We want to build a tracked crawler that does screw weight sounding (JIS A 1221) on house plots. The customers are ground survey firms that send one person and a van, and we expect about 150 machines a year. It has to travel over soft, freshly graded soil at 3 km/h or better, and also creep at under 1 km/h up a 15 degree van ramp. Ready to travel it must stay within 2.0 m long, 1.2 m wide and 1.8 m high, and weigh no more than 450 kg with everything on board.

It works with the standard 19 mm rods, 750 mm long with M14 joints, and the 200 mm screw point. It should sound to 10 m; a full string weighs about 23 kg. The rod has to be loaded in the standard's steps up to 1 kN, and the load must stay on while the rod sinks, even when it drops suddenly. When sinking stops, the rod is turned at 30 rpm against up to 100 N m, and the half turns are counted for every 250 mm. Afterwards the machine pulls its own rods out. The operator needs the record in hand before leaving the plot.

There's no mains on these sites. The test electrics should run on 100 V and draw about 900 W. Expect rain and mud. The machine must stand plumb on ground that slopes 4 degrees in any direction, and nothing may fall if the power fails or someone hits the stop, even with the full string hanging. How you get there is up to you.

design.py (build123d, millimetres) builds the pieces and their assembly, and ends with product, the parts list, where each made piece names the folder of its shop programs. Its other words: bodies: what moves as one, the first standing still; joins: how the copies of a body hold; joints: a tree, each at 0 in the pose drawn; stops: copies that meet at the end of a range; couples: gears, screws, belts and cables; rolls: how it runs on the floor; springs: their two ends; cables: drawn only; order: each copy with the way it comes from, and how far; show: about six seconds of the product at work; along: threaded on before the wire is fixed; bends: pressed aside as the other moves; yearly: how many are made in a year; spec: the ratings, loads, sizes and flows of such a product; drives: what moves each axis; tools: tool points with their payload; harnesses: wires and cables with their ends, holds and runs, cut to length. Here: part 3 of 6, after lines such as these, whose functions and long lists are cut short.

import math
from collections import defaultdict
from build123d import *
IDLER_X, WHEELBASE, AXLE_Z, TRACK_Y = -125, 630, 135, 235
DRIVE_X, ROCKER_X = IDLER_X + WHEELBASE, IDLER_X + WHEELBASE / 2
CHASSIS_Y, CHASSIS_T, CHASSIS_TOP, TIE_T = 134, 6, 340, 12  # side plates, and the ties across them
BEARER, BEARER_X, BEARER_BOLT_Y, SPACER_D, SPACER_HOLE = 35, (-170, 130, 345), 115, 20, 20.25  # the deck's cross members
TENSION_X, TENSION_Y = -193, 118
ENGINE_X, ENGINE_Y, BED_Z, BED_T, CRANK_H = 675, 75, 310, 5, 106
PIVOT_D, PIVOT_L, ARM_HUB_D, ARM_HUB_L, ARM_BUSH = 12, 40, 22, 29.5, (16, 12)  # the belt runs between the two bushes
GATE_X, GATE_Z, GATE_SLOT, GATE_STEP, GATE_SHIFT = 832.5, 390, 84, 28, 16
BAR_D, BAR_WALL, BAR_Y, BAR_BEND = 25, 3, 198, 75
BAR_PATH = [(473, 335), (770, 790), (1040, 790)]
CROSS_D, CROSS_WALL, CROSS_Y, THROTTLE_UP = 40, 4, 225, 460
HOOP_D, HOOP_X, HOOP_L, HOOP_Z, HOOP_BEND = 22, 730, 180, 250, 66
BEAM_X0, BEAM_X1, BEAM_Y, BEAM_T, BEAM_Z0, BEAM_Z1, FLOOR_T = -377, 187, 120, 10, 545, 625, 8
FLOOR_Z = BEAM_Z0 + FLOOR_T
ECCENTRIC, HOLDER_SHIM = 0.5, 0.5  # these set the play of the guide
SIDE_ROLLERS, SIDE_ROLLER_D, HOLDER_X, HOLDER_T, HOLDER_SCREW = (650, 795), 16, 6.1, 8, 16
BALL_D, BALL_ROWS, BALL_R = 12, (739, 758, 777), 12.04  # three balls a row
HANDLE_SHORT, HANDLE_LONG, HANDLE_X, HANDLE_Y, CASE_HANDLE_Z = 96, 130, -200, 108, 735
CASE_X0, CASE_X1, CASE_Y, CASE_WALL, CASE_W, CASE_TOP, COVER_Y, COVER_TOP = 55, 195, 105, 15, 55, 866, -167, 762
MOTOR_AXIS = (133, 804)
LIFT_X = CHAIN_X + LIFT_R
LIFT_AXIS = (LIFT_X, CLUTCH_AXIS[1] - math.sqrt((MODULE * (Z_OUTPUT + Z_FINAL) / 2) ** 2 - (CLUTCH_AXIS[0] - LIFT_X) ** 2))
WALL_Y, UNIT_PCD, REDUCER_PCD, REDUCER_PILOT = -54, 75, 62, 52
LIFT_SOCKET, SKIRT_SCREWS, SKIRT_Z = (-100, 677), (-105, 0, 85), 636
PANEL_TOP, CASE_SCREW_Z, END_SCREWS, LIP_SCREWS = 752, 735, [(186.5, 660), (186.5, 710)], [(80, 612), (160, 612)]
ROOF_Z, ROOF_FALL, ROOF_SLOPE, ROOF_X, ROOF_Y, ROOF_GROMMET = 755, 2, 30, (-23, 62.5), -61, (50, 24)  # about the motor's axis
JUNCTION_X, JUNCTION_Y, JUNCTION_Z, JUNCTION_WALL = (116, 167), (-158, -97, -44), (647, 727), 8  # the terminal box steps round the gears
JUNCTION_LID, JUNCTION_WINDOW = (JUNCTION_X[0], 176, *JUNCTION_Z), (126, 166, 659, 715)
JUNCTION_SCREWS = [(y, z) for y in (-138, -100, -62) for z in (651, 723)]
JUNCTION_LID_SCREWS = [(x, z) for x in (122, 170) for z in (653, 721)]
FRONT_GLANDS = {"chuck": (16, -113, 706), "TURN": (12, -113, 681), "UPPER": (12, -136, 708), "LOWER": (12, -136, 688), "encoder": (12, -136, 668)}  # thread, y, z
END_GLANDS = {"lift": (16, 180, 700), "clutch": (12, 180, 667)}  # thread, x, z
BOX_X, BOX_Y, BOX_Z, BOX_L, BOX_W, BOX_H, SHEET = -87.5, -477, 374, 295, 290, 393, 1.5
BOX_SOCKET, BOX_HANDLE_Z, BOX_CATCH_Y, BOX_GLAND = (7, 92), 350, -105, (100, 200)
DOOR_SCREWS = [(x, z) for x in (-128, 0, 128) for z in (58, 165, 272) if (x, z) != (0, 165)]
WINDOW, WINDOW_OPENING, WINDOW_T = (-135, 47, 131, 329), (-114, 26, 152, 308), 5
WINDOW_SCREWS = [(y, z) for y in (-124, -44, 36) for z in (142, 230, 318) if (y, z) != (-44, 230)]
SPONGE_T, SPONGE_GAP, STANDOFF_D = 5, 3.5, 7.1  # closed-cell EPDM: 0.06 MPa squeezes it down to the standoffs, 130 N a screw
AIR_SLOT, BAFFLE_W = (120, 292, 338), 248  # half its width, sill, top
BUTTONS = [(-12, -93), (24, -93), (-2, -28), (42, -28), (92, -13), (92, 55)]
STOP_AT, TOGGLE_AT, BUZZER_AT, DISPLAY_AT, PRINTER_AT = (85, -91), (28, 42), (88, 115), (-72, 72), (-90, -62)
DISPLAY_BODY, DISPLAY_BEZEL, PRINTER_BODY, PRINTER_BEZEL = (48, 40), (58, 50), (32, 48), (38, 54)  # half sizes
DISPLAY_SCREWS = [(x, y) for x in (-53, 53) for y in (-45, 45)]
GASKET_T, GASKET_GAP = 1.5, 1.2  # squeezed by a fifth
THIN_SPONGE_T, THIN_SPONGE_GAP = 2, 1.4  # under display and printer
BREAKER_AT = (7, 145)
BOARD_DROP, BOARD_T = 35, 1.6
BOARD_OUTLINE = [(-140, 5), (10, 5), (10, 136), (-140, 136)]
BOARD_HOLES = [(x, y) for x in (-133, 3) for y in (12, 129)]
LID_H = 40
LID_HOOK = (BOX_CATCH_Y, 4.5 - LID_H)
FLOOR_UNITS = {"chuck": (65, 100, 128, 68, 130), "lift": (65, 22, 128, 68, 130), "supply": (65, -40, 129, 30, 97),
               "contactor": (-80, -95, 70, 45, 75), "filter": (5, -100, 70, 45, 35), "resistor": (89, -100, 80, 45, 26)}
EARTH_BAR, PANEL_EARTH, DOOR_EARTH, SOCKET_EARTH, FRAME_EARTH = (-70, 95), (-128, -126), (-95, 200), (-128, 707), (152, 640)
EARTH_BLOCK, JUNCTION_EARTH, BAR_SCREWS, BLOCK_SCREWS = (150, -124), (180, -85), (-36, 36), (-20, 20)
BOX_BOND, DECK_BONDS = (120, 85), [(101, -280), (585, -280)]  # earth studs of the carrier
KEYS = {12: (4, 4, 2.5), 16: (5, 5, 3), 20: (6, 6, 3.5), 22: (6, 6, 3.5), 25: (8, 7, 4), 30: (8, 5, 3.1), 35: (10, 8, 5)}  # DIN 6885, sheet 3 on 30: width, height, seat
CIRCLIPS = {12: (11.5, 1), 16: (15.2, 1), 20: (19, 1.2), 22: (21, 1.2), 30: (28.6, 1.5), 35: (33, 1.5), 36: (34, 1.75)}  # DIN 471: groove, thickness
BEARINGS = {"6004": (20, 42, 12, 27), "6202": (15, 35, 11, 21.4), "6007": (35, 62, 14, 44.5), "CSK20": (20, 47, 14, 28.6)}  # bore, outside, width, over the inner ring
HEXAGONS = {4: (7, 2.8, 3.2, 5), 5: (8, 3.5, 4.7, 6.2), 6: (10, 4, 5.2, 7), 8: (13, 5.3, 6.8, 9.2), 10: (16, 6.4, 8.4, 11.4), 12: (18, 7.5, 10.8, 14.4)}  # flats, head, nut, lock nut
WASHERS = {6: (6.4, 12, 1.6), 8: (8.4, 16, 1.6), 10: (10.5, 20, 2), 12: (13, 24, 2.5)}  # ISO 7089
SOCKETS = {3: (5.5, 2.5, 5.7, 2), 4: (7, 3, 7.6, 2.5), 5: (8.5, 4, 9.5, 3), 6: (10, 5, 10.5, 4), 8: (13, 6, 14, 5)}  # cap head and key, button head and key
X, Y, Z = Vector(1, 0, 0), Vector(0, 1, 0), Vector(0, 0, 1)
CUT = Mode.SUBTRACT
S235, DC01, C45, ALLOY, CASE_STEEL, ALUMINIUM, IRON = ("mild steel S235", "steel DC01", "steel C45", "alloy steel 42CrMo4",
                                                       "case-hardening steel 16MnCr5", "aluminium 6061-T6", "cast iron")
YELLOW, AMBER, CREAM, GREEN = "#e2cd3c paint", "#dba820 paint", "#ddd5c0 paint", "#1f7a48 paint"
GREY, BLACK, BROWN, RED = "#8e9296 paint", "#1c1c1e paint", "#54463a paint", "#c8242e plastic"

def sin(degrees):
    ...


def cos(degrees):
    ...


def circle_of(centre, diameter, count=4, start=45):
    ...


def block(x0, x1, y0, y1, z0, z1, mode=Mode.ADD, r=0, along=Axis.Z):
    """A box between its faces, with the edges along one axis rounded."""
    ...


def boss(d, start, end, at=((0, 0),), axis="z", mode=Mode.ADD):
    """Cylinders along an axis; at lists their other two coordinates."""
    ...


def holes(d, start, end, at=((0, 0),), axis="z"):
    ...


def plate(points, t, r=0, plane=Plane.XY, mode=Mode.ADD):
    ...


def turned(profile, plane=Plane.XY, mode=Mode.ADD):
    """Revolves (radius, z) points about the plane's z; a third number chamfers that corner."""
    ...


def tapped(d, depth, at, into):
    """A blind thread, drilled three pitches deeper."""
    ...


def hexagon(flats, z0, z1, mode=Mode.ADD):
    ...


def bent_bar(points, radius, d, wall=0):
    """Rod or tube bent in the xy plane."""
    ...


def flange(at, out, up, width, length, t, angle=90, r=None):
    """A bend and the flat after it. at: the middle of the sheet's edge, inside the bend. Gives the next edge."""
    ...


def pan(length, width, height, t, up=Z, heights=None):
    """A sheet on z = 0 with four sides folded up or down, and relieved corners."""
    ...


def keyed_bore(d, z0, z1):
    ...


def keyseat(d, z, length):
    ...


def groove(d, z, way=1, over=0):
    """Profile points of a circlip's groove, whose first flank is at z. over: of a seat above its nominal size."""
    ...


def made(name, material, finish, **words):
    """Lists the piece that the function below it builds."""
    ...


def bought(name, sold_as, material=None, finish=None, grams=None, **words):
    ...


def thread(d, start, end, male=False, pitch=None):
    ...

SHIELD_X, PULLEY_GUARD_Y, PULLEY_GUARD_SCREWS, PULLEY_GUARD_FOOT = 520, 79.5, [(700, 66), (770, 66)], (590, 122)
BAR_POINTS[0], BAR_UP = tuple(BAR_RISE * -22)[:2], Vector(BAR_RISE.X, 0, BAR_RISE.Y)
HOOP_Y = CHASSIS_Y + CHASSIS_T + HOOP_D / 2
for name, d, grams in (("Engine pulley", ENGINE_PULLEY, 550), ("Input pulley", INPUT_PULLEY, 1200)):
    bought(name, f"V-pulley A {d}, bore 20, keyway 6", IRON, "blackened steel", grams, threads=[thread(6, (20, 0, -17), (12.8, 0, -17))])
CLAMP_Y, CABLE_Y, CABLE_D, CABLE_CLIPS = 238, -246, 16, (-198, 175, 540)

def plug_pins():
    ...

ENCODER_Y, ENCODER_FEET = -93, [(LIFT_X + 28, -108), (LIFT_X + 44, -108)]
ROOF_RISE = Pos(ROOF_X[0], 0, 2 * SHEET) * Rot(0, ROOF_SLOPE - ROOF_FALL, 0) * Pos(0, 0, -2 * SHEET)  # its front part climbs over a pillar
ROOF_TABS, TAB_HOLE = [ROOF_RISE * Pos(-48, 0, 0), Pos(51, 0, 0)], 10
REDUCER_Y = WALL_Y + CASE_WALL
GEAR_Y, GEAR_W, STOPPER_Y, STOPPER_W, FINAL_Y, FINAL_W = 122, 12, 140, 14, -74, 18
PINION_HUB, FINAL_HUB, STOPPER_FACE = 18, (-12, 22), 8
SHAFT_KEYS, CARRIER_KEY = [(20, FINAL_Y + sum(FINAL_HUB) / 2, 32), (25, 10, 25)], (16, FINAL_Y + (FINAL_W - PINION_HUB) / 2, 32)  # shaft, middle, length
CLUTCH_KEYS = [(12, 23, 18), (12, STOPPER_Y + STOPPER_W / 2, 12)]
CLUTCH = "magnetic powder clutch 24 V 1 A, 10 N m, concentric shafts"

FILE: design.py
@bought("Clutch output", CLUTCH, "steel", "steel", 600)
def make_clutch_output():
    end = STOPPER_Y + STOPPER_W
    with BuildPart() as rotor:
        turned([(0, 12), (6, 12, 0.5), (6, 57.1), (34, 57.1), (34, 82.9), (6, 82.9), *groove(12, end), (6, end + 3, 0.5), (0, end + 3)])
        for key in CLUTCH_KEYS:
            keyseat(*key)
    return rotor.part


REDUCER = "planetary gearbox size 70, one stage, 7:1, 50 N m, 90 N m peak"


@bought("Reducer", REDUCER, "steel", "blackened steel", 1100, threads=[thread(5, (x, y, REDUCER_Y), (x, y, REDUCER_Y + 14)) for x, y in circle_of((0, 0), REDUCER_PCD)])
def make_reducer():
    pilot = REDUCER_PILOT / 2 - 0.02
    with BuildPart() as ring:
        turned([(10.05, REDUCER_Y - 3), (pilot, REDUCER_Y - 3, 0.5), (pilot, REDUCER_Y), (35, REDUCER_Y), (35, 35, 1), (11.05, 35), (11.05, 8), (26, 8), (26, -20), (10.05, -20)])
        holes(5, REDUCER_Y, REDUCER_Y + 14, circle_of((0, 0), REDUCER_PCD))
    return ring.part


@bought("Reducer sun", REDUCER, "steel", "steel", 100)
def make_reducer_sun():
    with BuildPart() as sun:
        turned([(0, 0), (16, 0), (16, 7.9), (11, 7.9), (11, 34), (0, 34)])
        keyed_bore(12, 11, 34)
    return sun.part


@bought("Reducer carrier", REDUCER, "steel", "steel", 400)
def make_reducer_carrier():
    end = FINAL_Y - PINION_HUB
    with BuildPart() as carrier:
        turned([(0, end - 3), (8, end - 3, 0.5), *groove(16, end, -1), (8, FINAL_Y + FINAL_W), (10, FINAL_Y + FINAL_W), (10, -19.9), (25, -19.9), (25, -0.1), (0, -0.1)])
        keyseat(*CARRIER_KEY)
    return carrier.part


ENCODER = "incremental encoder 24 V, push-pull, 600 pulses, hollow shaft 8 mm"
ENCODER_HOLES = [(-15, 0), (15, 0)]


@bought("Encoder", ENCODER, "aluminium", "black plastic", 100, threads=[thread(3, (x, y, 0), (x, y, 8)) for x, y in ENCODER_HOLES])
def make_encoder():
    with BuildPart() as encoder:
        turned([(8.05, 0), (20, 0), (20, 20, 1.5), (8.05, 20)])
        holes(3, 0, 8, ENCODER_HOLES)
    return encoder.part


@bought("Encoder hub", ENCODER, "steel", "steel", 30, threads=[thread(3, (8, 0, 22.5), (4, 0, 22.5))])
def make_encoder_hub():
    with BuildPart() as hub:
        add(make_ring(8, 16, 25))
        holes(3, 0, 8, [(0, 22.5)], "x")
    return hub.part


@made("Encoder bracket", DC01, "zinc steel")
def make_encoder_bracket():
    drop = LIFT_AXIS[1] - FLOOR_Z
    with BuildPart() as bracket:  # thin enough to follow the shaft's run-out
        plate([(-20, 2 * SHEET - drop), (52, 2 * SHEET - drop), (52, 15 - drop, 5), (23, 22, 5), (-20, 22, 5)], SHEET)
        flange(Vector(16, 2 * SHEET - drop, SHEET), -Y, Z, 72, 20, SHEET)
        holes(16, 0, SHEET)
        holes(3.4, 0, SHEET, ENCODER_HOLES)
        holes(6, -drop, 5 - drop, [(x - LIFT_X, ENCODER_Y - y) for x, y in ENCODER_FEET], "y")
    return bracket.part


@bought("Proximity switch", "inductive proximity switch M8, 24 V PNP, 4 mm range, with lead", "stainless steel", "steel", 13, threads=[thread(8, (0, 0, 0), (0, 0, 34), True, 1)])
def make_proximity_switch():
    with BuildPart() as switch:
        turned([(0, 0), (4, 0), (4, 34), (3, 34), (3, 40), (0, 40)])
    return switch.part


SOCKET_HOLES, BREAKER_HOLES = [(-51, 0), (51, 0)], [(-48, 0), (48, 0)]
HOOD_SCREWS, HOOD_Z, COVER_Z = (-145, -75), 747, BEAM_Z1 + 1


@made("Socket panel", DC01, YELLOW)
def make_socket_panel():
    left, right, (y, z) = COVER_Y + 3 * SHEET, CASE_Y + CASE_WALL, LIFT_SOCKET
    with BuildPart() as panel:  # the drive's rear wall, seen from behind; it stays on, with the terminal box and all wires
        plate([(left, COVER_Z), (right, COVER_Z, 2), (right, PANEL_TOP, 2), (ROOF_Y - 1, PANEL_TOP), (ROOF_Y - 1, COVER_TOP, 2), (left, COVER_TOP)], SHEET)
        flange(Vector(left, (COVER_Z + COVER_TOP) / 2, 0), -X, -Z, COVER_TOP - COVER_Z, 14, SHEET)
        block(y - 38, y + 38, z - 17, z + 17, 0, SHEET, CUT, 2)
        holes(4.5, 0, SHEET, [(y + u, z) for u, _ in SOCKET_HOLES] + JUNCTION_SCREWS)
        holes(5.5, 0, SHEET, [(y, SKIRT_Z) for y in SKIRT_SCREWS] + [(CASE_Y + 7.5, CASE_SCREW_Z)])
        holes(3.3, 0, SHEET, [(y, COVER_TOP - 7) for y in HOOD_SCREWS])
        holes(4, 0, SHEET, [SOCKET_EARTH])
        holes(5.4, COVER_Y, left, [(z, x - CASE_X1) for x, z in END_SCREWS], "x")
    return panel.part


@made("Lift cover", DC01, YELLOW)
def make_lift_cover():
    front, rear, high = CASE_X0 + 2 * SHEET, CASE_X1 + SHEET, COVER_TOP - COVER_Z
    with BuildPart() as cover:  # comes off for greasing the final gears, and carries no wire
        block(front, rear, COVER_Z, COVER_TOP, 0, SHEET)
        flange(Vector(front, COVER_Z + high / 2, 0), -X, -Z, high, 40, SHEET)
        edge, out, up = flange(Vector((front + rear) / 2, COVER_Z, 0), -Y, -Z, rear - front - 4, -BEAM_Y - BEAM_T - COVER_Y - 4 * SHEET, SHEET)
        flange(edge - up * SHEET, out, -up, rear - front - 4, 18, SHEET)  # shuts the underside, and is screwed to the beam
        holes(6, 0, COVER_Y, LIP_SCREWS)
        holes(4.5, 0, SHEET, END_SCREWS)
        holes(5.5, 0, SHEET, [((CASE_X0 + rear + side * HANDLE_SHORT) / 2, CASE_HANDLE_Z) for side in (-1, 1)])
    return cover.part


@made("Drive roof", DC01, YELLOW)
def make_drive_roof():
    eave = COVER_Y + HOOD_W + 2
    with BuildPart() as roof:  # lies under the motor, and sheds the rain over the rear wall, clear of clutch and reducer
        block(*ROOF_X, ROOF_Y, CASE_Y, 0, SHEET)
        block(ROOF_X[1] - 2, ROOF_X[1], ROOF_Y, eave, 0, SHEET, CUT)
        flange(Vector(ROOF_X[0], (ROOF_Y + CASE_Y) / 2, SHEET), -X, Z, CASE_Y - ROOF_Y, 60, SHEET, ROOF_SLOPE - ROOF_FALL)
        flange(Vector(ROOF_X[1], (eave + CASE_Y) / 2, 0), X, -Z, CASE_Y - eave, 7, SHEET, 90 - ROOF_FALL)
        with Locations(ROOF_RISE):
            block(-61, -31, -29, 29, 0, SHEET, CUT)  # for the chain and its anchors
        with BuildPart(mode=Mode.PRIVATE) as tab:
            block(-6, 6, CASE_Y - 3 * SHEET, CASE_Y - 2 * SHEET, 0, SHEET)
            flange(Vector(0, CASE_Y - 2 * SHEET, SHEET), Y, Z, 12, 13, SHEET)
            holes(4.5, CASE_Y - SHEET, CASE_Y, [(0, TAB_HOLE)], "y")
        with Locations(*ROOF_TABS):
            block(-7.5, 7.5, CASE_Y - 3 * SHEET, CASE_Y, 0, SHEET, CUT)
            add(tab.part)
        holes(14, 0, SHEET, [ROOF_GROMMET])
    return roof.part


@made("Roof kerb", "foam", "black rubber")
def make_roof_kerb():
    with BuildPart() as kerb:  # closed-cell EPDM: keeps the roof's water from the final gears
        block(ROOF_X[0] + 1, ROOF_X[1] - 3, ROOF_Y, ROOF_Y + 5.5, 0, 2)
    return kerb.part


JUNCTION_ROOMS = [(JUNCTION_X[0] + 5, JUNCTION_Y[0] + 12, JUNCTION_Y[1] - 5), (JUNCTION_X[1] + 3, JUNCTION_Y[0] + 12, JUNCTION_Y[2] - 10)]  # floor, from, to
JUNCTION_CORNERS = (10.5, 6.5)

@made("Terminal box", ALUMINIUM, "aluminium")
def make_terminal_box():
    (deep, shallow), (left, step, right), (low, high) = JUNCTION_X, JUNCTION_Y, JUNCTION_Z
    with BuildPart() as box:  # shuts in the socket's back and every stripped core; its rim is bedded on the panel in sealant
        plate([(deep, left), (CASE_X1, left), (CASE_X1, right), (shallow, right), (shallow, step), (deep, step)], high - low, plane=Plane.XY.offset(low))
        for (floor, y0, y1), r in zip(JUNCTION_ROOMS, JUNCTION_CORNERS):
            block(floor, CASE_X1, y0, y1, low + JUNCTION_WALL, high - JUNCTION_WALL, CUT, r, Axis.X)
        block(*JUNCTION_WINDOW[:2], left, left + 16, *JUNCTION_WINDOW[2:], CUT, JUNCTION_CORNERS[1], Axis.Y)
        for d, *place in FRONT_GLANDS.values():
            holes(d, deep, JUNCTION_ROOMS[0][0], [place], "x")
        for d, *place in END_GLANDS.values():
            holes(d, JUNCTION_ROOMS[1][2] - 1, right, [place], "y")
        holes(4.5, low, low + JUNCTION_WALL, [(EARTH_BLOCK[0] + x, EARTH_BLOCK[1]) for x in BLOCK_SCREWS])
        holes(4, low, low + JUNCTION_WALL, [JUNCTION_EARTH])
        for y, z in JUNCTION_SCREWS + [(LIFT_SOCKET[0] + u, LIFT_SOCKET[1]) for u, _ in SOCKET_HOLES]:
            tapped(4, 10, (CASE_X1, y, z), -X)
        for x, z in JUNCTION_LID_SCREWS:
            tapped(4, 9, (x, left, z), Y)
    return box.part


@made("Terminal lid", ALUMINIUM, "aluminium")
def make_terminal_lid():
    with BuildPart() as lid:  # left bare, so that its screws earth it
        block(*JUNCTION_LID, 0, 3, r=3)
        holes(4.5, 0, 3, JUNCTION_LID_SCREWS)
    return lid.part


@made("Terminal gasket", "rubber NBR", "black rubber")
def make_terminal_gasket():
    with BuildPart() as gasket:
        block(*JUNCTION_LID, 0, GASKET_T, r=3)
        block(*JUNCTION_WINDOW, 0, GASKET_T, CUT, JUNCTION_CORNERS[1])
        holes(4.5, 0, GASKET_T, JUNCTION_LID_SCREWS)
    return gasket.part


HOOD_W, HOOD_D, HOOD_H, HOOD_SLANT, HOOD_ANGLE = 112, CASE_X1 - CASE_X0 + 3 * SHEET + 0.5, CASE_TOP - HOOD_Z, 40, 25
HOOD_OUTLINE = [(0, 0), (0, HOOD_H - HOOD_SLANT * cos(HOOD_ANGLE), 3), (-HOOD_SLANT * sin(HOOD_ANGLE), HOOD_H, 3), (-HOOD_D, HOOD_H, 3), (-HOOD_D, 0)]


@made("Motor hood", DC01, YELLOW)
def make_motor_hood():
    angles = (HOOD_ANGLE, 90 - HOOD_ANGLE, 90, 0)
    setback = [2 * SHEET * math.tan(math.radians(a / 2)) for a in angles]
    with BuildPart() as hood:
        rise = HOOD_OUTLINE[1][1] - setback[0]
        block(-SHEET, 0, 0, HOOD_W, 0, rise)
        edge = Vector(-SHEET, HOOD_W / 2, rise), Z, -X
        for k in range(3):
            edge = flange(*edge, HOOD_W, math.dist(HOOD_OUTLINE[k + 1][:2], HOOD_OUTLINE[k + 2][:2]) - setback[k] - setback[k + 1], SHEET, angles[k])
        holes(4.5, -SHEET, 0, [(y - COVER_Y, COVER_TOP - 7 - HOOD_Z) for y in HOOD_SCREWS], "x")
    return hood.part


@made("Hood end", DC01, YELLOW)
def make_hood_end():
    with BuildPart() as end:
        plate(HOOD_OUTLINE, SHEET)
        with BuildSketch():
            with Locations((-HOOD_D / 2 - 8, 52)):
                with GridLocations(48, 12, 2, 4):
                    SlotOverall(42, 5)  # air for the motor's fan
        extrude(amount=SHEET, mode=CUT)
    return end.part


@made("Hood bulkhead", DC01, YELLOW)
def make_hood_bulkhead():
    x, z, r = MOTOR_AXIS[0] - CASE_X1 - 2 * SHEET, MOTOR_AXIS[1] - HOOD_Z, 53.5
    with BuildPart() as bulkhead:  # shuts the hood's inner end down to the roof, but for the fan's air along the motor
        plate([(0, 9), *HOOD_OUTLINE[1:-1], (-HOOD_D, 44), (x - r, 29), (x - r, z), (x + r, z), (x + r, 9)], SHEET)
        holes(2 * r, 0, SHEET, [(x, z)])
    return bulkhead.part


# Control box, about the middle of its underside

BOX_A, BOX_B, DOOR_Y = BOX_L / 2, BOX_W / 2, -BOX_W / 2 - SPONGE_GAP
BOX_HANDLE_HOLES = [(side * HANDLE_LONG / 2, BOX_HANDLE_Z) for side in (-1, 1)]
CATCH_HOLES = [(BOX_CATCH_Y, BOX_HANDLE_Z - 12), (BOX_CATCH_Y, BOX_HANDLE_Z + 6)]
PANEL_SCREWS = [(-60, BOX_H - 10), (60, BOX_H - 10)]
PANEL_Z = BOX_H + 2 * SHEET
LID_PIVOT = (BOX_B + SHEET + LID_H / 2, PANEL_Z + LID_H / 2)


def box_wall(side):
    """An end and a long side of the box, in one sheet."""
    x = side * BOX_A
    block(x, x - side * SHEET, -side * (BOX_B - SHEET), side * (BOX_B - 2 * SHEET), 0, BOX_H)
    flange(Vector(x - side * SHEET, side * (BOX_B - 2 * SHEET), BOX_H / 2), Y * side, X * -side, BOX_H, BOX_L - 2 * SHEET, SHEET)
    for d, at in ((5.5, BOX_HANDLE_HOLES), (4.5, CATCH_HOLES), (3.3, PANEL_SCREWS)):
        holes(d, x, x - side * SHEET, at, "x")


@made("Box front wall", DC01, YELLOW)
def make_box_front_wall():
    y, z = BOX_SOCKET
    with BuildPart() as wall:
        box_wall(-1)
        block(-BOX_A, SHEET - BOX_A, y - 38, y + 38, z - 17, z + 17, CUT, 2, Axis.X)
        block(-BOX_A, SHEET - BOX_A, BREAKER_AT[0] - 23, BREAKER_AT[0] + 23, BREAKER_AT[1] - 13, BREAKER_AT[1] + 13, CUT, 2, Axis.X)
        holes(4.5, -BOX_A, SHEET - BOX_A, [(y + u, z) for (y, z), row in ((BOX_SOCKET, SOCKET_HOLES), (BREAKER_AT, BREAKER_HOLES)) for u, _ in row], "x")
        block(-118, 118, -BOX_B, SHEET - BOX_B, 66, 264, CUT, 8, Axis.Y)  # service opening
        block(-AIR_SLOT[0], AIR_SLOT[0], -BOX_B, SHEET - BOX_B, *AIR_SLOT[1:], CUT, 4, Axis.Y)
        holes(STANDOFF_D, -BOX_B, SHEET - BOX_B, DOOR_SCREWS, "y")
    return wall.part


@made("Box rear wall", DC01, YELLOW)
def make_box_rear_wall():
    with BuildPart() as wall:
        box_wall(1)
        block(BOX_A - SHEET, BOX_A, *WINDOW_OPENING, CUT, 4, Axis.X)
        holes(STANDOFF_D, BOX_A - SHEET, BOX_A, WINDOW_SCREWS, "x")
        holes(4, BOX_A - SHEET, BOX_A, [BOX_BOND], "x")
        holes(16.3, BOX_A - SHEET, BOX_A, [BOX_GLAND], "x")
    return wall.part


def unit_feet(unit):
    x, y, length, _, _ = FLOOR_UNITS[unit]
    return [(x + side * (length / 2 - 10), y) for side in (-1, 1)]


@made("Box floor", DC01, YELLOW)
def make_box_floor():
    with BuildPart() as floor:
        block(SHEET - BOX_A, BOX_A - SHEET, SHEET - BOX_B, BOX_B - SHEET, 0, 2, r=2)
        holes(4.5, 0, 2, [p for unit in FLOOR_UNITS for p in unit_feet(unit)] + [(EARTH_BAR[0] + x, EARTH_BAR[1]) for x in BAR_SCREWS])
        with BuildSketch():
            with Locations((-60, 10)):
                with GridLocations(14, 0, 6, 1):
                    SlotOverall(90, 5, rotation=90)  # air inlet
        extrude(amount=2, mode=CUT)
    return floor.part


@made("Air baffle", DC01, "#3a2a20 paint")
def make_air_baffle():
    with BuildPart() as baffle:  # keeps rain and fingers out of the air slot; its slope ends on the sill, so what it catches runs out again
        block(-BAFFLE_W / 2, BAFFLE_W / 2, 0, SHEET, -12, 0)
        at, out, up = flange(Vector(0, SHEET, 0), Z, Y, BAFFLE_W, 9, SHEET, 45)
        flange(at - up * SHEET, out, -up, BAFFLE_W, 58, SHEET, 45)
    return baffle.part


@made("Baffle cheek", DC01, "#3a2a20 paint")
def make_baffle_cheek():
    with BuildPart() as cheek:  # shuts an end of the baffle
        plate([(0, -6), (4, -6), (10.5, 2), (10.5, 68, 2), (0, 68)], SHEET)
    return cheek.part


@made("Box door", DC01, YELLOW)
def make_box_door():
    with BuildPart() as door:
        block(-138, 138, 48, 282, 0, 2, r=4)
        holes(4.5, 0, 2, DOOR_SCREWS)
        holes(4, 0, 2, [DOOR_EARTH])
    return door.part


@made("Door gasket", "foam", "black rubber")
def make_door_gasket():
    with BuildPart() as gasket:
        block(-138, 138, 48, 282, 0, SPONGE_T, r=4)
        block(-120, 120, 66, 264, 0, SPONGE_T, CUT, 8)
        holes(STANDOFF_D, 0, SPONGE_T, DOOR_SCREWS)
    return gasket.part


def centred(half, z0, z1, mode=Mode.ADD, r=0, over=0):
    block(-half[0] - over, half[0] + over, -half[1] - over, half[1] + over, z0, z1, mode, r)


@made("Display gasket", "foam", "black rubber")
def make_display_gasket():
    with BuildPart() as gasket:
        centred(DISPLAY_BEZEL, 0, THIN_SPONGE_T, r=4)
        centred(DISPLAY_BODY, 0, THIN_SPONGE_T, CUT, over=0.5)
        holes(3.5, 0, THIN_SPONGE_T, DISPLAY_SCREWS)
    return gasket.part


@made("Printer gasket", "foam", "black rubber")
def make_printer_gasket():
    with BuildPart() as gasket:
        centred(PRINTER_BEZEL, 0, THIN_SPONGE_T, r=4)
        centred(PRINTER_BODY, 0, THIN_SPONGE_T, CUT, over=0.7)
    return gasket.part


@made("Box window", "acrylic", "#4a1c1c plastic")
def make_box_window():
    with BuildPart() as window:
        block(*WINDOW, 0, WINDOW_T, r=4)
        holes(8.5, 0, WINDOW_T, WINDOW_SCREWS)
    return window.part


@made("Window frame", DC01, "zinc steel")
def make_window_frame():
    with BuildPart() as frame:  # presses the pane on its gasket all round
        block(*WINDOW, 0, 2, r=4)
        block(*WINDOW_OPENING, 0, 2, CUT, 4)
        holes(4.5, 0, 2, WINDOW_SCREWS)
    return frame.part


@made("Window gasket", "foam", "black rubber")
def make_window_gasket():
    with BuildPart() as gasket:
        block(*WINDOW, 0, SPONGE_T, r=4)
        block(*WINDOW_OPENING, 0, SPONGE_T, CUT, 4)
        holes(STANDOFF_D, 0, SPONGE_T, WINDOW_SCREWS)
    return gasket.part


@made("Control panel", DC01, YELLOW)
def make_control_panel():
    with BuildPart() as panel:
        pan(BOX_L + 2 * SHEET, BOX_W + 2 * SHEET, 22, SHEET, -Z)
        holes(22.3, -SHEET, 0, [*BUTTONS, STOP_AT, BUZZER_AT])  # IEC 60947-5-1
        holes(12.3, -SHEET, 0, [TOGGLE_AT])
        holes(3, -SHEET, 0, BOARD_HOLES)  # flush studs shut these
        holes(3.4, -SHEET, 0, [(DISPLAY_AT[0] + x, DISPLAY_AT[1] + y) for x, y in DISPLAY_SCREWS])
        holes(4, -SHEET, 0, [PANEL_EARTH])
        for middle, half, over in ((DISPLAY_AT, DISPLAY_BODY, 0.5), (PRINTER_AT, PRINTER_BODY, 0)):
            with Locations(middle):
                centred(half, -SHEET, 0, CUT, over=over)
        holes(4.5, -BOX_L, BOX_L, [(y, z - PANEL_Z) for y, z in PANEL_SCREWS], "x")
    return panel.part


@made("Lid lug", DC01, YELLOW)
def make_lid_lug():
    with BuildPart() as lug:
        plate([(-50, -40), (-22, -40), (10, -8), (10, 10), (-13, 10), (-50, -22)], 2, 5)
        block(-4.5, 4.5, -4.25, 20, 0, 2, CUT, 4)  # the lid hangs here while it is off
    return lug.part


@made("Box lid", DC01, YELLOW)
def make_box_lid():
    half = BOX_A + SHEET - 0.5
    with BuildPart() as lid:  # about the middle of its top, as it lies when shut
        pan(2 * half, BOX_W, LID_H, SHEET, -Z)
        for side in (-1, 1):
            block(side * half, side * (half - SHEET), BOX_B - 20, LID_PIVOT[0] + 10, -LID_H / 2 - 10, -LID_H / 2 + 10, r=8, along=Axis.X)
        holes(5.3, -BOX_L, BOX_L, [(LID_PIVOT[0], -LID_H / 2)], "x")
        holes(4.5, -BOX_L, BOX_L, [LID_HOOK], "x")
    return lid.part


@made("Controller board", "FR4", "green plastic")
def make_controller_board():
    with BuildPart() as board:
        plate(BOARD_OUTLINE, BOARD_T, 2)
        holes(3.2, 0, BOARD_T, BOARD_HOLES)
    return board.part


PANEL_THREAD, PANEL_DEPTH = [thread(22, (0, 0, 0), (0, 0, -13), True, 1.5)], 32
for name, colour in (("Function button", "#d8c9a0"), ("Start button", "#7fae78")):
    bought(name, "panel push button 22 mm, IP65, 1 NO, 24 V 1 A", "PC", f"{colour} plastic", 20, threads=PANEL_THREAD)


def panel_unit(*head):
    with BuildPart() as unit:
        turned([(0, -PANEL_DEPTH), (10, -PANEL_DEPTH), (10, -13), (11, -13), (11, 0), (14.5, 0), *head])
    return unit.part


def make_push_button():
    return panel_unit((14.5, 6, 1), (12, 6), (12, 14, 2), (0, 14))


@bought("Mode switch", "panel toggle switch, bush M12 x 0.75, 24 V 3 A", "PA6", "black plastic", 18, threads=[thread(12, (0, 0, 0), (0, 0, 8), True, 0.75)])
def make_mode_switch():
    with BuildPart() as switch:
        block(-8, 8, -14, 14, -20, 0, r=1)
        turned([(0, 0), (6, 0), (6, 8, 0.5), (1.5, 8), (2.5, 24), (0, 24)])
    return switch.part


@bought("Switch boot", "sealing boot with nut M12 x 0.75 for a toggle, IP67", "silicone", "black rubber", 4, threads=[thread(12, (0, 0, 0), (0, 0, 7), pitch=0.75)])
def make_switch_boot():
    with BuildPart() as boot:
        hexagon(17, 0, 5)
        turned([(0, 0), (8, 0), (8, 9), (4, 13), (4, 25, 1.5), (0, 25)])
        turned([(0, 0), (6, 0), (6, 7), (2.6, 9), (2.6, 23), (0, 23)], mode=CUT)
    return boot.part


@bought("Buzzer", "panel piezo sounder 22 mm, IP65, 5 V", "PBT", "black plastic", 15, threads=PANEL_THREAD)
def make_buzzer():
    return panel_unit((14.5, 6, 1), (5, 6), (5, 5), (0, 5))


@bought("Display", "panel LCD 160 x 128 behind a sealed window, IP65 front, I2C, 5 V 60 mA", "PC", "#9aa3ad plastic", 160,
        threads=[thread(3, (x, y, 0), (x, y, 4.5)) for x, y in DISPLAY_SCREWS])
def make_display():
    with BuildPart() as display:
        centred(DISPLAY_BEZEL, 0, 6, r=4)
        chamfer(display.faces().sort_by(Axis.Z)[-1].edges(), 1)
        centred(DISPLAY_BODY, -18, 0)
        centred(DISPLAY_BODY, 4, 6, CUT, 2)
        holes(3, 0, 4.5, DISPLAY_SCREWS)
    return display.part


@bought("Printer", "panel thermal printer 58 mm, 24 V 0.5 A, snap-in, splash-proof front", "ABS", "#d5d8dc plastic", 180)
def make_printer():
    grip = -SHEET - THIN_SPONGE_GAP
    with BuildPart() as printer:
        centred(PRINTER_BEZEL, 0, 5, r=4)
        centred(PRINTER_BODY, 4, 5, CUT, 3, 1)  # seam of the paper door
        centred(PRINTER_BODY, 0, 5, r=2)
        centred(PRINTER_BODY, -45, 0)
        block(2, 16, -35, 35, 5, 10, r=2)  # the paper leaves sideways, under a hood
        block(8, 16, -31, 31, 6.5, 8, CUT)
        for side in (-1, 1):  # sprung barbs
            plate([(side * 31, grip), (side * 32.6, grip), (side * 32, -9), (side * 31, -9)], 20, plane=Plane.XZ.offset(-10))
            block(side * 29, side * 30.8, -25, 25, -45, 0, CUT)
    return printer.part


@bought("Stop button", "emergency stop button 22 mm, 40 mm head, twist release, IP65, 2 NC, 24 V 3 A", "PA6", RED, 50, threads=PANEL_THREAD)
def make_stop_button():
    with BuildPart() as button:
        turned([(0, -45), (10, -45), (10, -13), (11, -13), (11, 0), (15, 0), (15, 10), (10, 10), (10, 17), (20, 17), (20, 30, 5), (0, 32)])
    return button.part


def make_floor_unit(unit):
    _, _, length, width, height = FLOOR_UNITS[unit]
    with BuildPart() as case:
        block(-length / 2, length / 2, -width / 2, width / 2, 0, height, r=2)
        holes(4, 0, 10, [(side * (length / 2 - 10), 0) for side in (-1, 1)])
        if unit in ("chuck", "lift"):
            with Locations(*[(0, y, 30) for y in range(-25, 26, 10)]):
                Box(length, 6, 30, mode=CUT)  # heat sink
        if unit == "resistor":
            with Locations(*[(0, side * width / 2, z) for side in (-1, 1) for z in (8, 14, 20)]):
                Box(length, 10, 3, mode=CUT)  # cooling ribs
        if unit == "contactor":
            block(-12, 12, 4 - width / 2, width / 2 - 4, height, height + 10)
    return case.part


UNIT_NAMES = {"chuck": ("Chuck inverter", "inverter 400 W, 100 V in, three-phase 200 V 2.5 A out, RS-485", 900),
              "lift": ("Lift inverter", "inverter 200 W, 100 V in, three-phase 200 V 1.4 A out, RS-485, with braking chopper and run relay 30 V 2 A", 700),
              "resistor": ("Braking resistor", "braking resistor 400 ohm, aluminium-housed, for a 200 W inverter, with thermal cut-out", 200),
              "supply": ("Power supply", "enclosed power supply 100 V in, 24 V 100 W, 4.5 A", 350),
              "contactor": ("Contactor", "contactor 2-pole 100 V 20 A, coil 24 V DC 3 W", 350),
              "filter": ("Mains filter", "mains filter 250 V 16 A", 200)}
for unit, (name, sold_as, grams) in UNIT_NAMES.items():
    reach = FLOOR_UNITS[unit][2] / 2 - 10
    case = ("aluminium", "aluminium") if unit == "resistor" else ("PC-ABS V0", "dark grey plastic")
    bought(name, sold_as, *case, grams, threads=[thread(4, (x, 0, 0), (x, 0, 10)) for x in (-reach, reach)])


@bought("Breaker", "earth leakage breaker 2-pole 100 V 15 A 30 mA, front mounting", "PC-ABS V0", "dark grey plastic", 200,
        threads=[thread(4, (x, y, 0), (x, y, -8)) for x, y in BREAKER_HOLES])
def make_breaker():
    with BuildPart() as breaker:  # the mains switch: its toggle stands through the wall
        block(-40, 40, -18, 18, -70, 0, r=2)
        block(-54, 54, -8, 8, -8, 0, r=2)
        block(-22, 22, -12, 12, 0, 4, r=2)
        block(2, 9, -9, 9, 4, 13, r=2)
        holes(4, -8, 0, BREAKER_HOLES)
    return breaker.part


BREAKER_COVER = "hinged window for a breaker, IP65, with moulded-on seals and a snap catch"
FLAP_PIVOT = (19, 9)


@bought("Breaker frame", BREAKER_COVER, "PC", "black plastic", 18)
def make_breaker_frame():
    with BuildPart() as frame:
        block(-55, 55, -22, 22, 0, 5, r=4)
        block(-30, 30, -13, 13, 0, 5, CUT, 2)
        for side in (-1, 1):
            block(side * 39.1, side * 43, 15.5, 22, 5, 12.5)
        boss(3, -40, 40, [FLAP_PIVOT], "x")
        holes(4.5, 0, 5, BREAKER_HOLES)
    return frame.part


@bought("Breaker flap", BREAKER_COVER, "PC", "#1e2c48 plastic", 12)
def make_breaker_flap():
    with BuildPart() as flap:
        block(-39, 39, -20, 17, 5, 17, r=3)
        block(-37, 37, -18, 14, 5, 15, CUT, 1)
        boss(7, -39, 39, [FLAP_PIVOT], "x")
        holes(3.1, -39, 39, [FLAP_PIVOT], "x")
    return flap.part


def make_earth_bar(screws):
    with BuildPart() as bar:
        block(screws[0] - 5, screws[1] + 5, -5, 5, 0, 12)
        holes(4, 0, 12, [(x, 0) for x in screws])
    return bar.part


for name, ways, grams, screws in (("Earth bar", 9, 80, BAR_SCREWS), ("Earth block", 5, 45, BLOCK_SCREWS)):
    bought(name, f"earth terminal bar, {ways} ways, 4 mm2", "brass", "brass", grams, threads=[thread(4, (x, 0, 0), (x, 0, 12)) for x in screws])


CONNECTOR = "heavy-duty connector, 24 poles and earth, 250 V 10 A, IP65, with locking lever and flange gasket"


@bought("Connector base", CONNECTOR, "cast aluminium", GREY, 210)
def make_connector_base():
    with BuildPart() as base:
        block(-56, 56, -22, 22, 0, 12, r=5)
        block(-46, 46, -21, 21, 12, 26, r=5)
        block(-36, 36, -15, 15, -6, 0)
        block(-47, 47, -25, 25, 17, 23, r=6)  # locking lever
        holes(4.5, 0, 12, SOCKET_HOLES)
    return base.part


def make_connector_hood(entry):
    with BuildPart() as hood:
        with BuildSketch():
            RectangleRounded(94, 43, 7)
        extrude(amount=55, taper=4)
        fillet(hood.faces().sort_by(Axis.Z)[-1].edges(), 2.5)
        gland = Plane(Z * 50) if entry == "top" else Plane((38, 0, 32), z_dir=X)
        turned([(0, 0), (16, 0), (16, 18), (13, 18), (13, 40, 3), (0, 40)], gland)
        with Locations(gland):
            block(-21, 21, -6, 6, 26, 36, r=2)  # the gland's cable clamp
            boss(6, -9, 9, [(-17, 31), (17, 31)], "y")
    return hood.part


bought("Top entry hood", CONNECTOR, "cast aluminium", GREY, 260)
bought("Side entry hood", CONNECTOR, "cast aluminium", GREY, 260)


@bought("Mains plug", "angled plug JIS C 8303, 125 V 15 A, earthed", "PVC", "black plastic", 40)
def make_mains_plug():
    with BuildPart() as plug:
        turned([(0, 0), (17, 0), (17, 24, 4), (0, 24)])
        boss(14, 0, 32, [(0, 13)], "x")
        add(plug_pins())
    return plug.part


@bought("Toggle catch", "toggle latch 50 mm, sprung bail, blind fixing M4", "stainless steel", "steel", 30, threads=[thread(4, (x, 0, 0), (x, 0, 10)) for x in (0, 18)])
def make_toggle_catch():
    with BuildPart() as catch:
        block(-8, 26, -10, 10, 0, 11, r=2)
        block(-22, 20, -7, 7, 11, 14, r=3)
        block(-42, 18, -12, 12, 6, 9, r=5)
        block(-39, -9, -9, 9, 6, 9, CUT, 3)
        holes(4, 0, 10, [(0, 0), (18, 0)])
    return catch.part


@bought("Catch hook", "catch plate for a toggle latch, blind fixing M4", "stainless steel", "steel", 7, threads=[thread(4, (0, 0, 0), (0, 0, 7))])
def make_catch_hook():
    with BuildPart() as hook:
        block(-4, 5, -7, 7, 0, 7)
        block(3, 5, -7, 7, 1.5, 5, CUT)
        holes(4, 0, 7)
    return hook.part


# Standard parts

def make_ring(bore, outside, length):
    with BuildPart() as ring:
        boss(outside, 0, length)
        holes(bore, 0, length)
    return ring.part


def shank(d, length):
    turned([(0, -length), (d / 2, -length, 0.6), (d / 2, 0), (0, 0)])


def make_cap_screw(d, length):
    with BuildPart() as screw:
        shank(d, length)
        boss(SOCKETS[d][0], 0, d)
        hexagon(SOCKETS[d][1], 0.45 * d, d, CUT)
    return screw.part


def make_button_screw(d, length):
    r, high = SOCKETS[d][2] / 2, 0.55 * d
    with BuildPart() as screw:
        shank(d, length)
        turned([(0, 0), (r, 0), (r, 0.15 * high), (0.9 * r, 0.4 * high), (0.45 * r, high), (0, high)])
        hexagon(SOCKETS[d][3], 0.4 * high, high, CUT)
    return screw.part


def make_tapping_screw(d, length):
    with BuildPart() as screw:
        turned([(0, -length), (0.4, -length), (d / 2, 0.8 * d - length), (d / 2, 0), (4, 0), (4, 2), (2.6, 3.5), (0, 3.5)])
        block(-2, 2, -0.5, 0.5, 1.6, 3.5, CUT)
        block(-0.5, 0.5, -2, 2, 1.6, 3.5, CUT)
    return screw.part


def make_bolt(d, length):
    with BuildPart() as bolt:
        shank(d, length)
        hexagon(HEXAGONS[d][0], 0, HEXAGONS[d][1])
    return bolt.part


def make_set_screw(d, length):
    with BuildPart() as screw:
        shank(d, length)
        hexagon(d / 2, -0.4 * length, 0, CUT)
    return screw.part


def make_nut(kind, d):
    flats, _, high, over = HEXAGONS[d]
    with BuildPart() as nut:
        hexagon(flats, 0, d / 2 if kind == "Thin nut" else high)
        if kind == "Lock nut":
            turned([(0, high), (0.47 * flats, high), (0.4 * flats, over), (0, over)])
        holes(d, 0, over)
    return nut.part


def make_bearing_ring(size, ring):
    bore, outside, width, between = BEARINGS[size]
    seat, gap = (bore / 2, 0) if ring == "inner" else (outside / 2, 0.05)
    r, low, high = between / 2 + gap, width / 3 - gap, 2 * width / 3 + gap
    with BuildPart() as part:
        turned([(seat, 0), (r, 0), (r, low), (r + 2, low), (r + 2, high), (r, high), (r, width), (seat, width)])
    return part.part


def make_key(d, length):
    with BuildPart() as key:
        with BuildSketch(Plane.YZ):
            SlotOverall(length, KEYS[d][0], rotation=90)
        extrude(amount=KEYS[d][1])
    return key.part


def make_circlip(d):
    bore, t = CIRCLIPS[d]
    with BuildPart() as clip:
        add(make_ring(bore, bore + 0.12 * d + 2, t))
        block(-d, 0, -1, 1, 0, t, CUT)
    return clip.part


@bought("Ball", "BALL 12")
def make_ball():
    with BuildPart() as ball:
        Sphere(BALL_D / 2)
    return ball.part


FOLLOWER = "eccentric cam follower KRE30, 30 x 14, sealed needle bearing, stud M12 x 1.5"


@bought("Follower stud", FOLLOWER, "bearing steel", "steel", 45, threads=[thread(12, (0, 0, -12), (0, 0, -25), True, 1.5)])
def make_follower_stud():
    with BuildPart() as stud:
        turned([(0, -25), (6, -25, 0.6), (6, 0), (11.5, 0), (11.5, 2), (7, 2), (7, 13), (11.5, 13), (11.5, 15), (0, 15)])
        boss(14.98, -11, 0, [(ECCENTRIC, 0)])
        hexagon(6, 10, 15, CUT)
        hexagon(6, -25, -20, CUT)
    return stud.part


@bought("Follower roller", FOLLOWER, "bearing steel", "steel", 48)
def make_follower_roller():
    with BuildPart() as ring:
        turned([(11.7, 0.5), (15, 0.5, 0.5), (15, 14.5, 0.5), (11.7, 14.5), (11.7, 12.9), (7.01, 12.9), (7.01, 2.1), (11.7, 2.1)])
    return ring.part


SIDE_ROLLER = "cam follower KR16, 16 x 11, sealed needle bearing, stud M6"


@bought("Side roller stud", SIDE_ROLLER, "bearing steel", "steel", 9, threads=[thread(6, (0, 0, -8), (0, 0, -16), male=True)])
def make_side_roller_stud():
    with BuildPart() as stud:
        turned([(0, -16), (3, -16, 0.5), (3, -8), (2.995, -8), (2.995, 0), (6.25, 0), (6.25, 2), (4, 2), (4, 10.2), (6.25, 10.2), (6.25, 12.2), (0, 12.2)])
        hexagon(4, 9, 12.2, CUT)
    return stud.part


@bought("Side roller", SIDE_ROLLER, "bearing steel", "steel", 10)
def make_side_roller():
    r = SIDE_ROLLER_D / 2
    with BuildPart() as ring:
        turned([(6.4, 0.6), (r, 0.6, 0.3), (r, 11.6, 0.3), (6.4, 11.6), (6.4, 10.1), (4.01, 10.1), (4.01, 2.1), (6.4, 2.1)])
    return ring.part


@bought("Arm pivot", "shoulder screw 12 x 40, M10, ISO 7379, 12.9", "steel", "blackened steel", 60, threads=[thread(10, (0, 0, 0), (0, 0, -16.4), male=True)])
def make_arm_pivot():
    r = PIVOT_D / 2 - 0.02
    with BuildPart() as screw:
        turned([(0, -16.4), (5, -16.4, 0.6), (5, 0), (r, 0), (r, PIVOT_L), (9, PIVOT_L), (9, PIVOT_L + 9, 0.5), (0, PIVOT_L + 9)])
        hexagon(6, PIVOT_L + 4, PIVOT_L + 9, CUT)
    return screw.part


@bought("Shoulder screw", "low head shoulder screw 10 x 14, M8", "steel", "blackened steel", 20, threads=[thread(8, (0, 0, 0), (0, 0, -12), male=True)])
def make_shoulder_screw():
    with BuildPart() as screw:
        turned([(0, -12), (4, -12, 0.6), (4, 0), (4.98, 0), (4.98, 14.2), (8, 14.2), (8, 18.2, 0.5), (0, 18.2)])
        hexagon(5, 14.5, 18.2, CUT)
    return screw.part


@bought("Buffer", "rubber buffer 25 x 20 M6, stud 18 mm", "rubber", "black rubber", 25, threads=[thread(6, (0, 0, 0), (0, 0, -18), male=True)])
def make_buffer():
    with BuildPart() as buffer:
        turned([(0, -18), (3, -18), (3, 0), (12.5, 0), (12.5, 20, 2), (0, 20)])
    return buffer.part


def make_stud(d, length):
    with BuildPart() as stud:
        turned([(0, 0), (d / 2, 0), (d / 2, length, 0.5), (0, length)])
    return stud.part


def make_dowel():
    with BuildPart() as pin:
        turned([(0, 0), (3, 0, 0.5), (3, 16, 0.5), (0, 16)])
    return pin.part


def make_rubber_foot(d, high):
    with BuildPart() as foot:
        turned([(0, -high), (0.42 * d, -high), (d / 2, 0), (0, 0)])
    return foot.part


def make_bow_handle(centres):
    with BuildPart() as handle:
        bent_bar([(-centres / 2, 0), (-centres / 2, 38), (centres / 2, 38), (centres / 2, 0)], 18, 12)
        holes(5, 0, 14, [(-centres / 2, 0), (centres / 2, 0)], "y")
    return handle.part


for name, centres in (("Short handle", HANDLE_SHORT), ("Long handle", HANDLE_LONG)):
    bought(name, f"bow handle 12 x {centres}, tapped M5", "steel", "chrome", centres + 45, threads=[thread(5, (x, 0, 0), (x, 14, 0)) for x in (-centres / 2, centres / 2)])


@bought("Cable clip", "P-clip 16 mm, band 15 wide, rubber-lined steel, M6", "steel", "zinc steel", 15)
def make_cable_clip():
    with BuildPart() as clip:
        boss(CABLE_D + 5, -7.5, 7.5, [(20, CABLE_D / 2 + 2.5)], "x")
        block(-7.5, 7.5, -8, 20, 0, 2)
        holes(CABLE_D, -7.5, 7.5, [(20, CABLE_D / 2 + 2.5)], "x")
        holes(6.6, 0, 2)
    return clip.part


@bought("Lead clip", "P-clip 4 mm, band 10 wide, nylon, M4", "PA6", "black plastic", 1)
def make_lead_clip():
    with BuildPart() as clip:
        boss(7, -5, 5, [(8, 3.5)], "x")
        block(-5, 5, -5, 8, 0, 1.5)
        holes(4, -5, 5, [(8, 3.5)], "x")
        holes(4.5, 0, 1.5)
    return clip.part


def make_grommet(t):
    with BuildPart() as grommet:
        turned([(4, -2), (9, -2, 1), (9, 0), (7, 0), (7, t), (8.2, t), (8.2, t + 2, 1.5), (4, t + 2)])
    return grommet.part


def make_clinch_nut():
    with BuildPart() as nut:
        turned([(2, -0.9), (2.7, -0.9), (2.7, 0), (3.95, 0), (3.95, 2), (2, 2)])
    return nut.part


@bought("Small gland", "cable gland M12 for 3 to 6.5 mm cable", "PA6", "black plastic", 4, threads=[thread(12, (0, 0, 0), (0, 0, -8), True, 1.5)])
def make_small_gland():
    with BuildPart() as gland:
        turned([(0, -8), (6, -8), (6, 0), (7, 0), (7, 20, 2), (0, 20)])
        hexagon(15, 0, 3.5)
        holes(5, -8, 20)
    return gland.part


@bought("Gland", "cable gland M16 for 5 to 10 mm cable", "PA6", "black plastic", 8, threads=[thread(16, (0, 0, 0), (0, 0, -8), True, 1.5)])
def make_gland():
    with BuildPart() as gland:
        turned([(0, -8), (8, -8), (8, 0), (9.4, 0), (9.4, 24, 3), (0, 24)])
        hexagon(20, 0, 4)
        holes(9, -8, 24)
    return gland.part


@bought("Gland nut", "lock nut M16 x 1.5 for cable glands", "PA6", "black plastic", 2, threads=[thread(16, (0, 0, 0), (0, 0, 5), pitch=1.5)])
def make_gland_nut():
    with BuildPart() as nut:
        hexagon(22, 0, 5)
        holes(16, 0, 5)
    return nut.part


def make_tube_plug(d, wall):
    ribs, rim = d / 2 - wall + 0.05, d / 2 - 0.1
    with BuildPart() as plug:
        turned([(0, -10), (ribs, -10, 1), (ribs, 0), (rim, 0), (rim, 3, 1.5), (0, 3)])
    return plug.part


bought("Tube plug", "ribbed end plug for 22 x 2.5 tube", "HDPE", "black plastic", 3)
bought("Cross tube plug", "ribbed end plug for 40 x 4 tube", "HDPE", "black plastic", 9)


@bought("Hub cap", "domed end cover for a 42 mm bore, rubber on a steel core", "rubber NBR", "black rubber", 18)
def make_hub_cap():
    with BuildPart() as cap:
        turned([(20, -6), (21.1, -6, 0.5), (21.1, 0), (23, 0), (23, 2), (21, 2), (21, 7, 3), (0, 7), (0, 6), (20, 6, 2.5)])
    return cap.part


@bought("Leg pin", "detent pin 10 x 80 with ring, stainless", "stainless steel", "steel", 60)
def make_leg_pin():
    with BuildPart() as pin:
        turned([(0, -89.5), (5, -89.5, 1), (5, 0), (7, 0), (7, 3), (5, 3), (5, 13, 1), (0, 13)])
        with Locations((0, 12, 9)):
            Torus(11.5, 1)
    return pin.part


bought("Mud seal", "radial shaft seal DIN 3760 AS, 35 x 52 x 7", "rubber NBR", "black rubber", 13)
bought("Holder shim", "shim ring 4 x 8 x 0.5, steel, DIN 988", "steel", "steel", 0.2)
bought("Pillar washer", "hardened thick washer DIN 6340 M6, 17 x 3", "steel", "blackened steel", 5)
bought("Dowel", "ISO2338 6x16")
bought("Axle washer", "large washer ISO7093 M8, 24 x 2", "steel", "zinc steel", 6)
bought("Wheel washer", "large washer ISO7093 M10, 30 x 2.5", "steel", "zinc steel", 12)
bought("Arm shim", "shim ring 10 x 16 x 1, steel, DIN 988", "steel", "steel", 1)
bought("Sealing washer", "NYLON M5")
bought("Earth stud", "STUD M4x12")
bought("Toothed washer", "serrated lock washer DIN 6798 A 4.3", "spring steel", "zinc steel", 0.2)
bought("Clinch nut", "CLINCH M4")
bought("Door standoff", "STANDOFF M4x5")
bought("Window standoff", "STANDOFF M4x10")
bought("Foot shim", "shim ring 8 x 14 x 0.5, steel, DIN 988", "steel", "steel", 0.4)
bought("Holder washer", "thick washer DIN 7349 M5, 15 x 2", "steel", "zinc steel", 2.4)
bought("Sprocket washer", "shaft end washer 13 x 42 x 6", "steel", "zinc steel", 59)
bought("Arm bush", "sintered bronze bush 12 x 16 x 12", "sintered bronze", "bronze", 7)
bought("Grommet", "rubber grommet, hole 14, bore 8, sheet 1.5", "rubber", "black rubber", 2)
bought("Plate grommet", "rubber grommet, hole 14, bore 8, sheet 5", "rubber", "black rubber", 3)
bought("Wave washer", "DIN137 M8")
bought("Sleeve washer", "support washer 36 x 50 x 2, hardened", "steel", "steel", 15)
bought("Gear spacer", "spacer ring 20 x 26 x 1", "steel", "steel", 2)
bought("Roller spacer", "ground spacer ring 15 x 20 x 11.8", "steel", "steel", 12)
bought("Roller seal", "radial shaft seal DIN 3760 AS, 20 x 35 x 7", "rubber NBR", "black rubber", 7)
bought("Idler seal", "radial shaft seal DIN 3760 AS, 25 x 42 x 7", "rubber NBR", "black rubber", 10)
bought("Thrust washer", "support washer DIN 988 35 x 45 x 2.5", "steel", "zinc steel", 12)
bought("Rocker bush", "sintered bronze bush 25 x 32 x 25", "sintered bronze", "bronze", 52)
bought("Gear bush", "sintered bronze bush 10 x 14 x 10", "sintered bronze", "bronze", 5)
bought("Spring pin", "spring pin ISO 8752 4 x 22", "spring steel", "blackened steel", 1.5)
bought("Board spacer", "round standoff M3 x 35, tapped both ends", "brass", "brass", 6, threads=[thread(3, (0, 0, 0), (0, 0, BOARD_DROP))])
bought("Board stud", "STUD M3x10")
bought("Button seal", "sealing washer 22 x 29 x 1.5", "rubber NBR", "black rubber", 0.5)
bought("Button nut", "fixing ring M22 x 1.5", "PA6", "grey plastic", 2, threads=[thread(22, (0, 0, 0), (0, 0, 6), pitch=1.5)])
bought("Top pad", "FOOT 16x5")
bought("Box foot", "FOOT 25x10")


# Where each copy stands, what it moves with, and the order in which it is fitted
# Every machine screw without a lock nut is set with medium thread glue; the joins name it only where a screw turns or holds a drive

PLACES, BODIES, STANDARD = defaultdict(list), defaultdict(list, carrier=[]), {}
JOINS, JOINTS, COUPLES, STOPS = [], [], [], []
SCREWS = {"Cap screw": ("ISO4762 M", make_cap_screw), "Button screw": ("ISO7380 M", make_button_screw), "Bolt": ("ISO4017 M", make_bolt),
          "Set screw": ("ISO4026 M", make_set_screw), "Tapping screw": ("TAPPING ", make_tapping_screw)}
NUTS = {"Nut": "ISO4032", "Thin nut": "ISO4035", "Lock nut": "ISO10511"}
SIDES = {-1: "left", 1: "right"}


def at(point, z=Z, x=None):
    return Location(Plane(point, x_dir=x or (Y if abs(Vector(z).X) > 0.5 else X), z_dir=z))


def upright(x, y, z):
    """For a piece that is drawn as seen from -y."""
    return at((x, y, z), -Y)


def crosswise(axis, y=0, angle=0):
    """For a piece that turns about y; the angle rises from +x toward +z."""
    return at((axis[0], y, axis[1]), Y, (cos(angle), 0, sin(angle)))


def meshing(axis, teeth, angle, other_axis, other_teeth):
    """The angle at which the other gear meshes with this one."""
    line = math.degrees(math.atan2(other_axis[1] - axis[1], other_axis[0] - axis[0]))
    return line + 180 + 180 / other_teeth - (angle - line) * teeth / other_teeth


def joint(name, kind, on, point, axis, **words):
    JOINTS.append({"name": name, "type": kind, "on": on, "moves": name, "at": list(point), "axis": list(axis), **words})
    return name


def couple(follows, drive, *between, **words):
    COUPLES.append({"follows": follows, "drive": drive, "between": between, **words})


def stop(name, value, *between):
    STOPS.append({"joint": name, "at": value, "between": between})

class Unit:
    """A sub-assembly, with its own frame and its steps."""

    def __init__(self, name, body="carrier", frame=Location()):
        self.name, self.body, self.frame, self.steps = name, body, frame, []

    def point(self, *p):
        return (self.frame * Pos(*p)).position

    def way(self, v):
        return self.point(*v) - self.frame.position

    def copy(self, piece, place, body=None, **joins):
        PLACES[piece].append(self.frame * place)
        name = f"{piece}-{len(PLACES[piece])}"
        BODIES[body or self.body].append(name)
        for kind, others in joins.items():
            JOINS.extend([name, other, kind] for other in ([others] if isinstance(others, str) else others))
        return name

    def step(self, names, come=None, **words):
        """come: the move, or the moves, from its place outward."""
        if isinstance(come, list):
            words["path"] = [list(self.way(move)) for move in come]
        elif come is not None:
            words |= {"from": list(self.way(come).normalized()), "travel": come.length}
        self.steps.append({"put": names, **words})

    def put(self, piece, place, come=None, body=None, **joins):
        self.step([name := self.copy(piece, place, body, **joins)], come)
        return name

    def fit(self, unit, come=None, **words):
        self.steps.append({"group": unit.name, "steps": unit.steps})
        self.step(["@" + unit.name], come, **words)

    def standard(self, piece, sold_as, maker, *sizes, **words):
        STANDARD[piece] = lambda: maker(*sizes)
        bought(piece, sold_as, **words)
        return piece

    def screws(self, kind, d, length, points, out, body=None, come=None, **joins):
        code, maker = SCREWS[kind]
        piece = self.standard(f"{kind} {code[-1].strip()}{d}x{length}", f"{code}{d}x{length}", maker, d, length)
        self.step(names := [self.copy(piece, at(p, out), body, **joins) for p in points], come or out * (length + 2))
        return names

    def nuts(self, d, points, out, come=None, kind="Lock nut", pitch=None, **joins):
        size = f"M{d}x{pitch}" if pitch else f"M{d}"
        piece = self.standard(f"{kind} {size}", f"{NUTS[kind]} {size}", make_nut, kind, d)
        self.step([self.copy(piece, at(p, out), **joins) for p in points], come or out * 20)

    def washers(self, d, points, out, body=None):
        """Gives the points on their outer faces."""
        piece = self.standard(f"Washer M{d}", f"ISO7089 M{d}", make_ring, *WASHERS[d])
        self.step([self.copy(piece, at(p, out), body) for p in points], out * 20)
        return [Vector(p) + out * WASHERS[d][2] for p in points]

    def earth_stud(self, sheet, t, point, out):
        """A flush stud in a sheet, whose hole and a spot of 16 round it are masked for painting; a toothed washer and a nut go over the ring terminal."""
        self.put("Earth stud", at(Vector(point) - out * t, out), out * -14, press=sheet)
        self.put("Toothed washer", at(Vector(point) + out, out), out * 14)
        self.nuts(4, [Vector(point) + out * 1.5], out)

    def bearing(self, size, place, come, inner, outer):
        """inner, outer: the body of each ring, and the copy that it is pressed on or in; a ring that slides has none."""
        names = []
        for ring, (body, *seat) in (("inner", inner), ("outer", outer)):
            sold_as = ("one-way ball bearing {}" if size == "CSK20" else "ball bearing {}-2RS C3").format(size) + ", {} x {} x {}".format(*BEARINGS[size])
            piece = self.standard(f"Bearing {size} {ring} ring", sold_as, make_bearing_ring, size, ring, material="bearing steel")
            names.append(self.copy(piece, place, body, press=seat))
        self.step(names, come)

    def key(self, d, z, length, shaft, body=None, come=None):
        size = f"{KEYS[d][0]} x {KEYS[d][1]} x {length}"
        piece = self.standard("Key " + size.replace(" ", ""), f"round-ended key JIS B 1301, {size}", make_key, d, length, material=C45, finish="steel")
        return self.put(piece, shaft * Pos(d / 2 - KEYS[d][2], 0, z), come or shaft.x_axis.direction * 10, body)

    def circlip(self, d, place, body=None, travel=15):
        sold_as = f"shaft circlip DIN 471 {d} x {CIRCLIPS[d][1]}"
        piece = self.standard(f"Circlip {d} mm", sold_as, make_circlip, d, material="spring steel", finish="blackened steel", flexible=True)
        return self.put(piece, place, place.z_axis.direction * travel, body)

    def handle(self, piece, centres, middle, along, out, wall, screw):
        self.put(piece, at(middle, along.cross(out), along), out * 40)
        self.screws("Button screw", 5, screw, [Vector(middle) + along * (side * centres / 2) - out * wall for side in SIDES], -out)


def weld_chassis():
    u = Unit("chassis")
    beam = u.put("Tension beam", upright(TENSION_X, 0, AXLE_Z))
    sides = [u.put("Chassis side", upright(0, s * CHASSIS_Y + CHASSIS_T * (s > 0), 0), Y * s * 60, weld=beam) for s in SIDES]
    bed = u.put("Engine bed", Pos(ENGINE_X, 0, BED_Z - BED_T), Z * 80, weld=sides)
    u.put("Pulley shield", at((SHIELD_X, 0, 0), X), X * -30, weld=[bed, sides[1]])
    u.put("Rocker shaft", upright(ROCKER_X, 0, AXLE_Z), Y * 460, weld=sides)
    tube = u.put("Handle cross tube", at((BAR_PATH[0][0], -CROSS_Y, BAR_PATH[0][1]), Y, BAR_UP), Y * 380, weld=sides)
    for x in BEARER_X:
        u.put("Chassis tie", upright(x, 0, CHASSIS_TOP + TIE_T / 2), Z * 50, weld=sides)
    u.put("Guard hoop", Pos(HOOP_X, 0, HOOP_Z), X * 100, weld=sides)
    for s in SIDES:
        u.put("Handlebar", upright(BAR_PATH[0][0], s * BAR_Y, BAR_PATH[0][1]), BAR_UP * 60, weld=tube)
    u.put("Gear gate", Pos(GATE_X, 0, GATE_Z), Z * 100, weld=bed)
    for s in SIDES:
        u.put("Tube plug", at((HOOP_X, s * HOOP_Y, HOOP_Z), -X), X * -15, press="Guard hoop-1")
        u.put("Cross tube plug", at((BAR_PATH[0][0], s * CROSS_Y, BAR_PATH[0][1]), Y * s), Y * s * 15, press=tube)
    return u
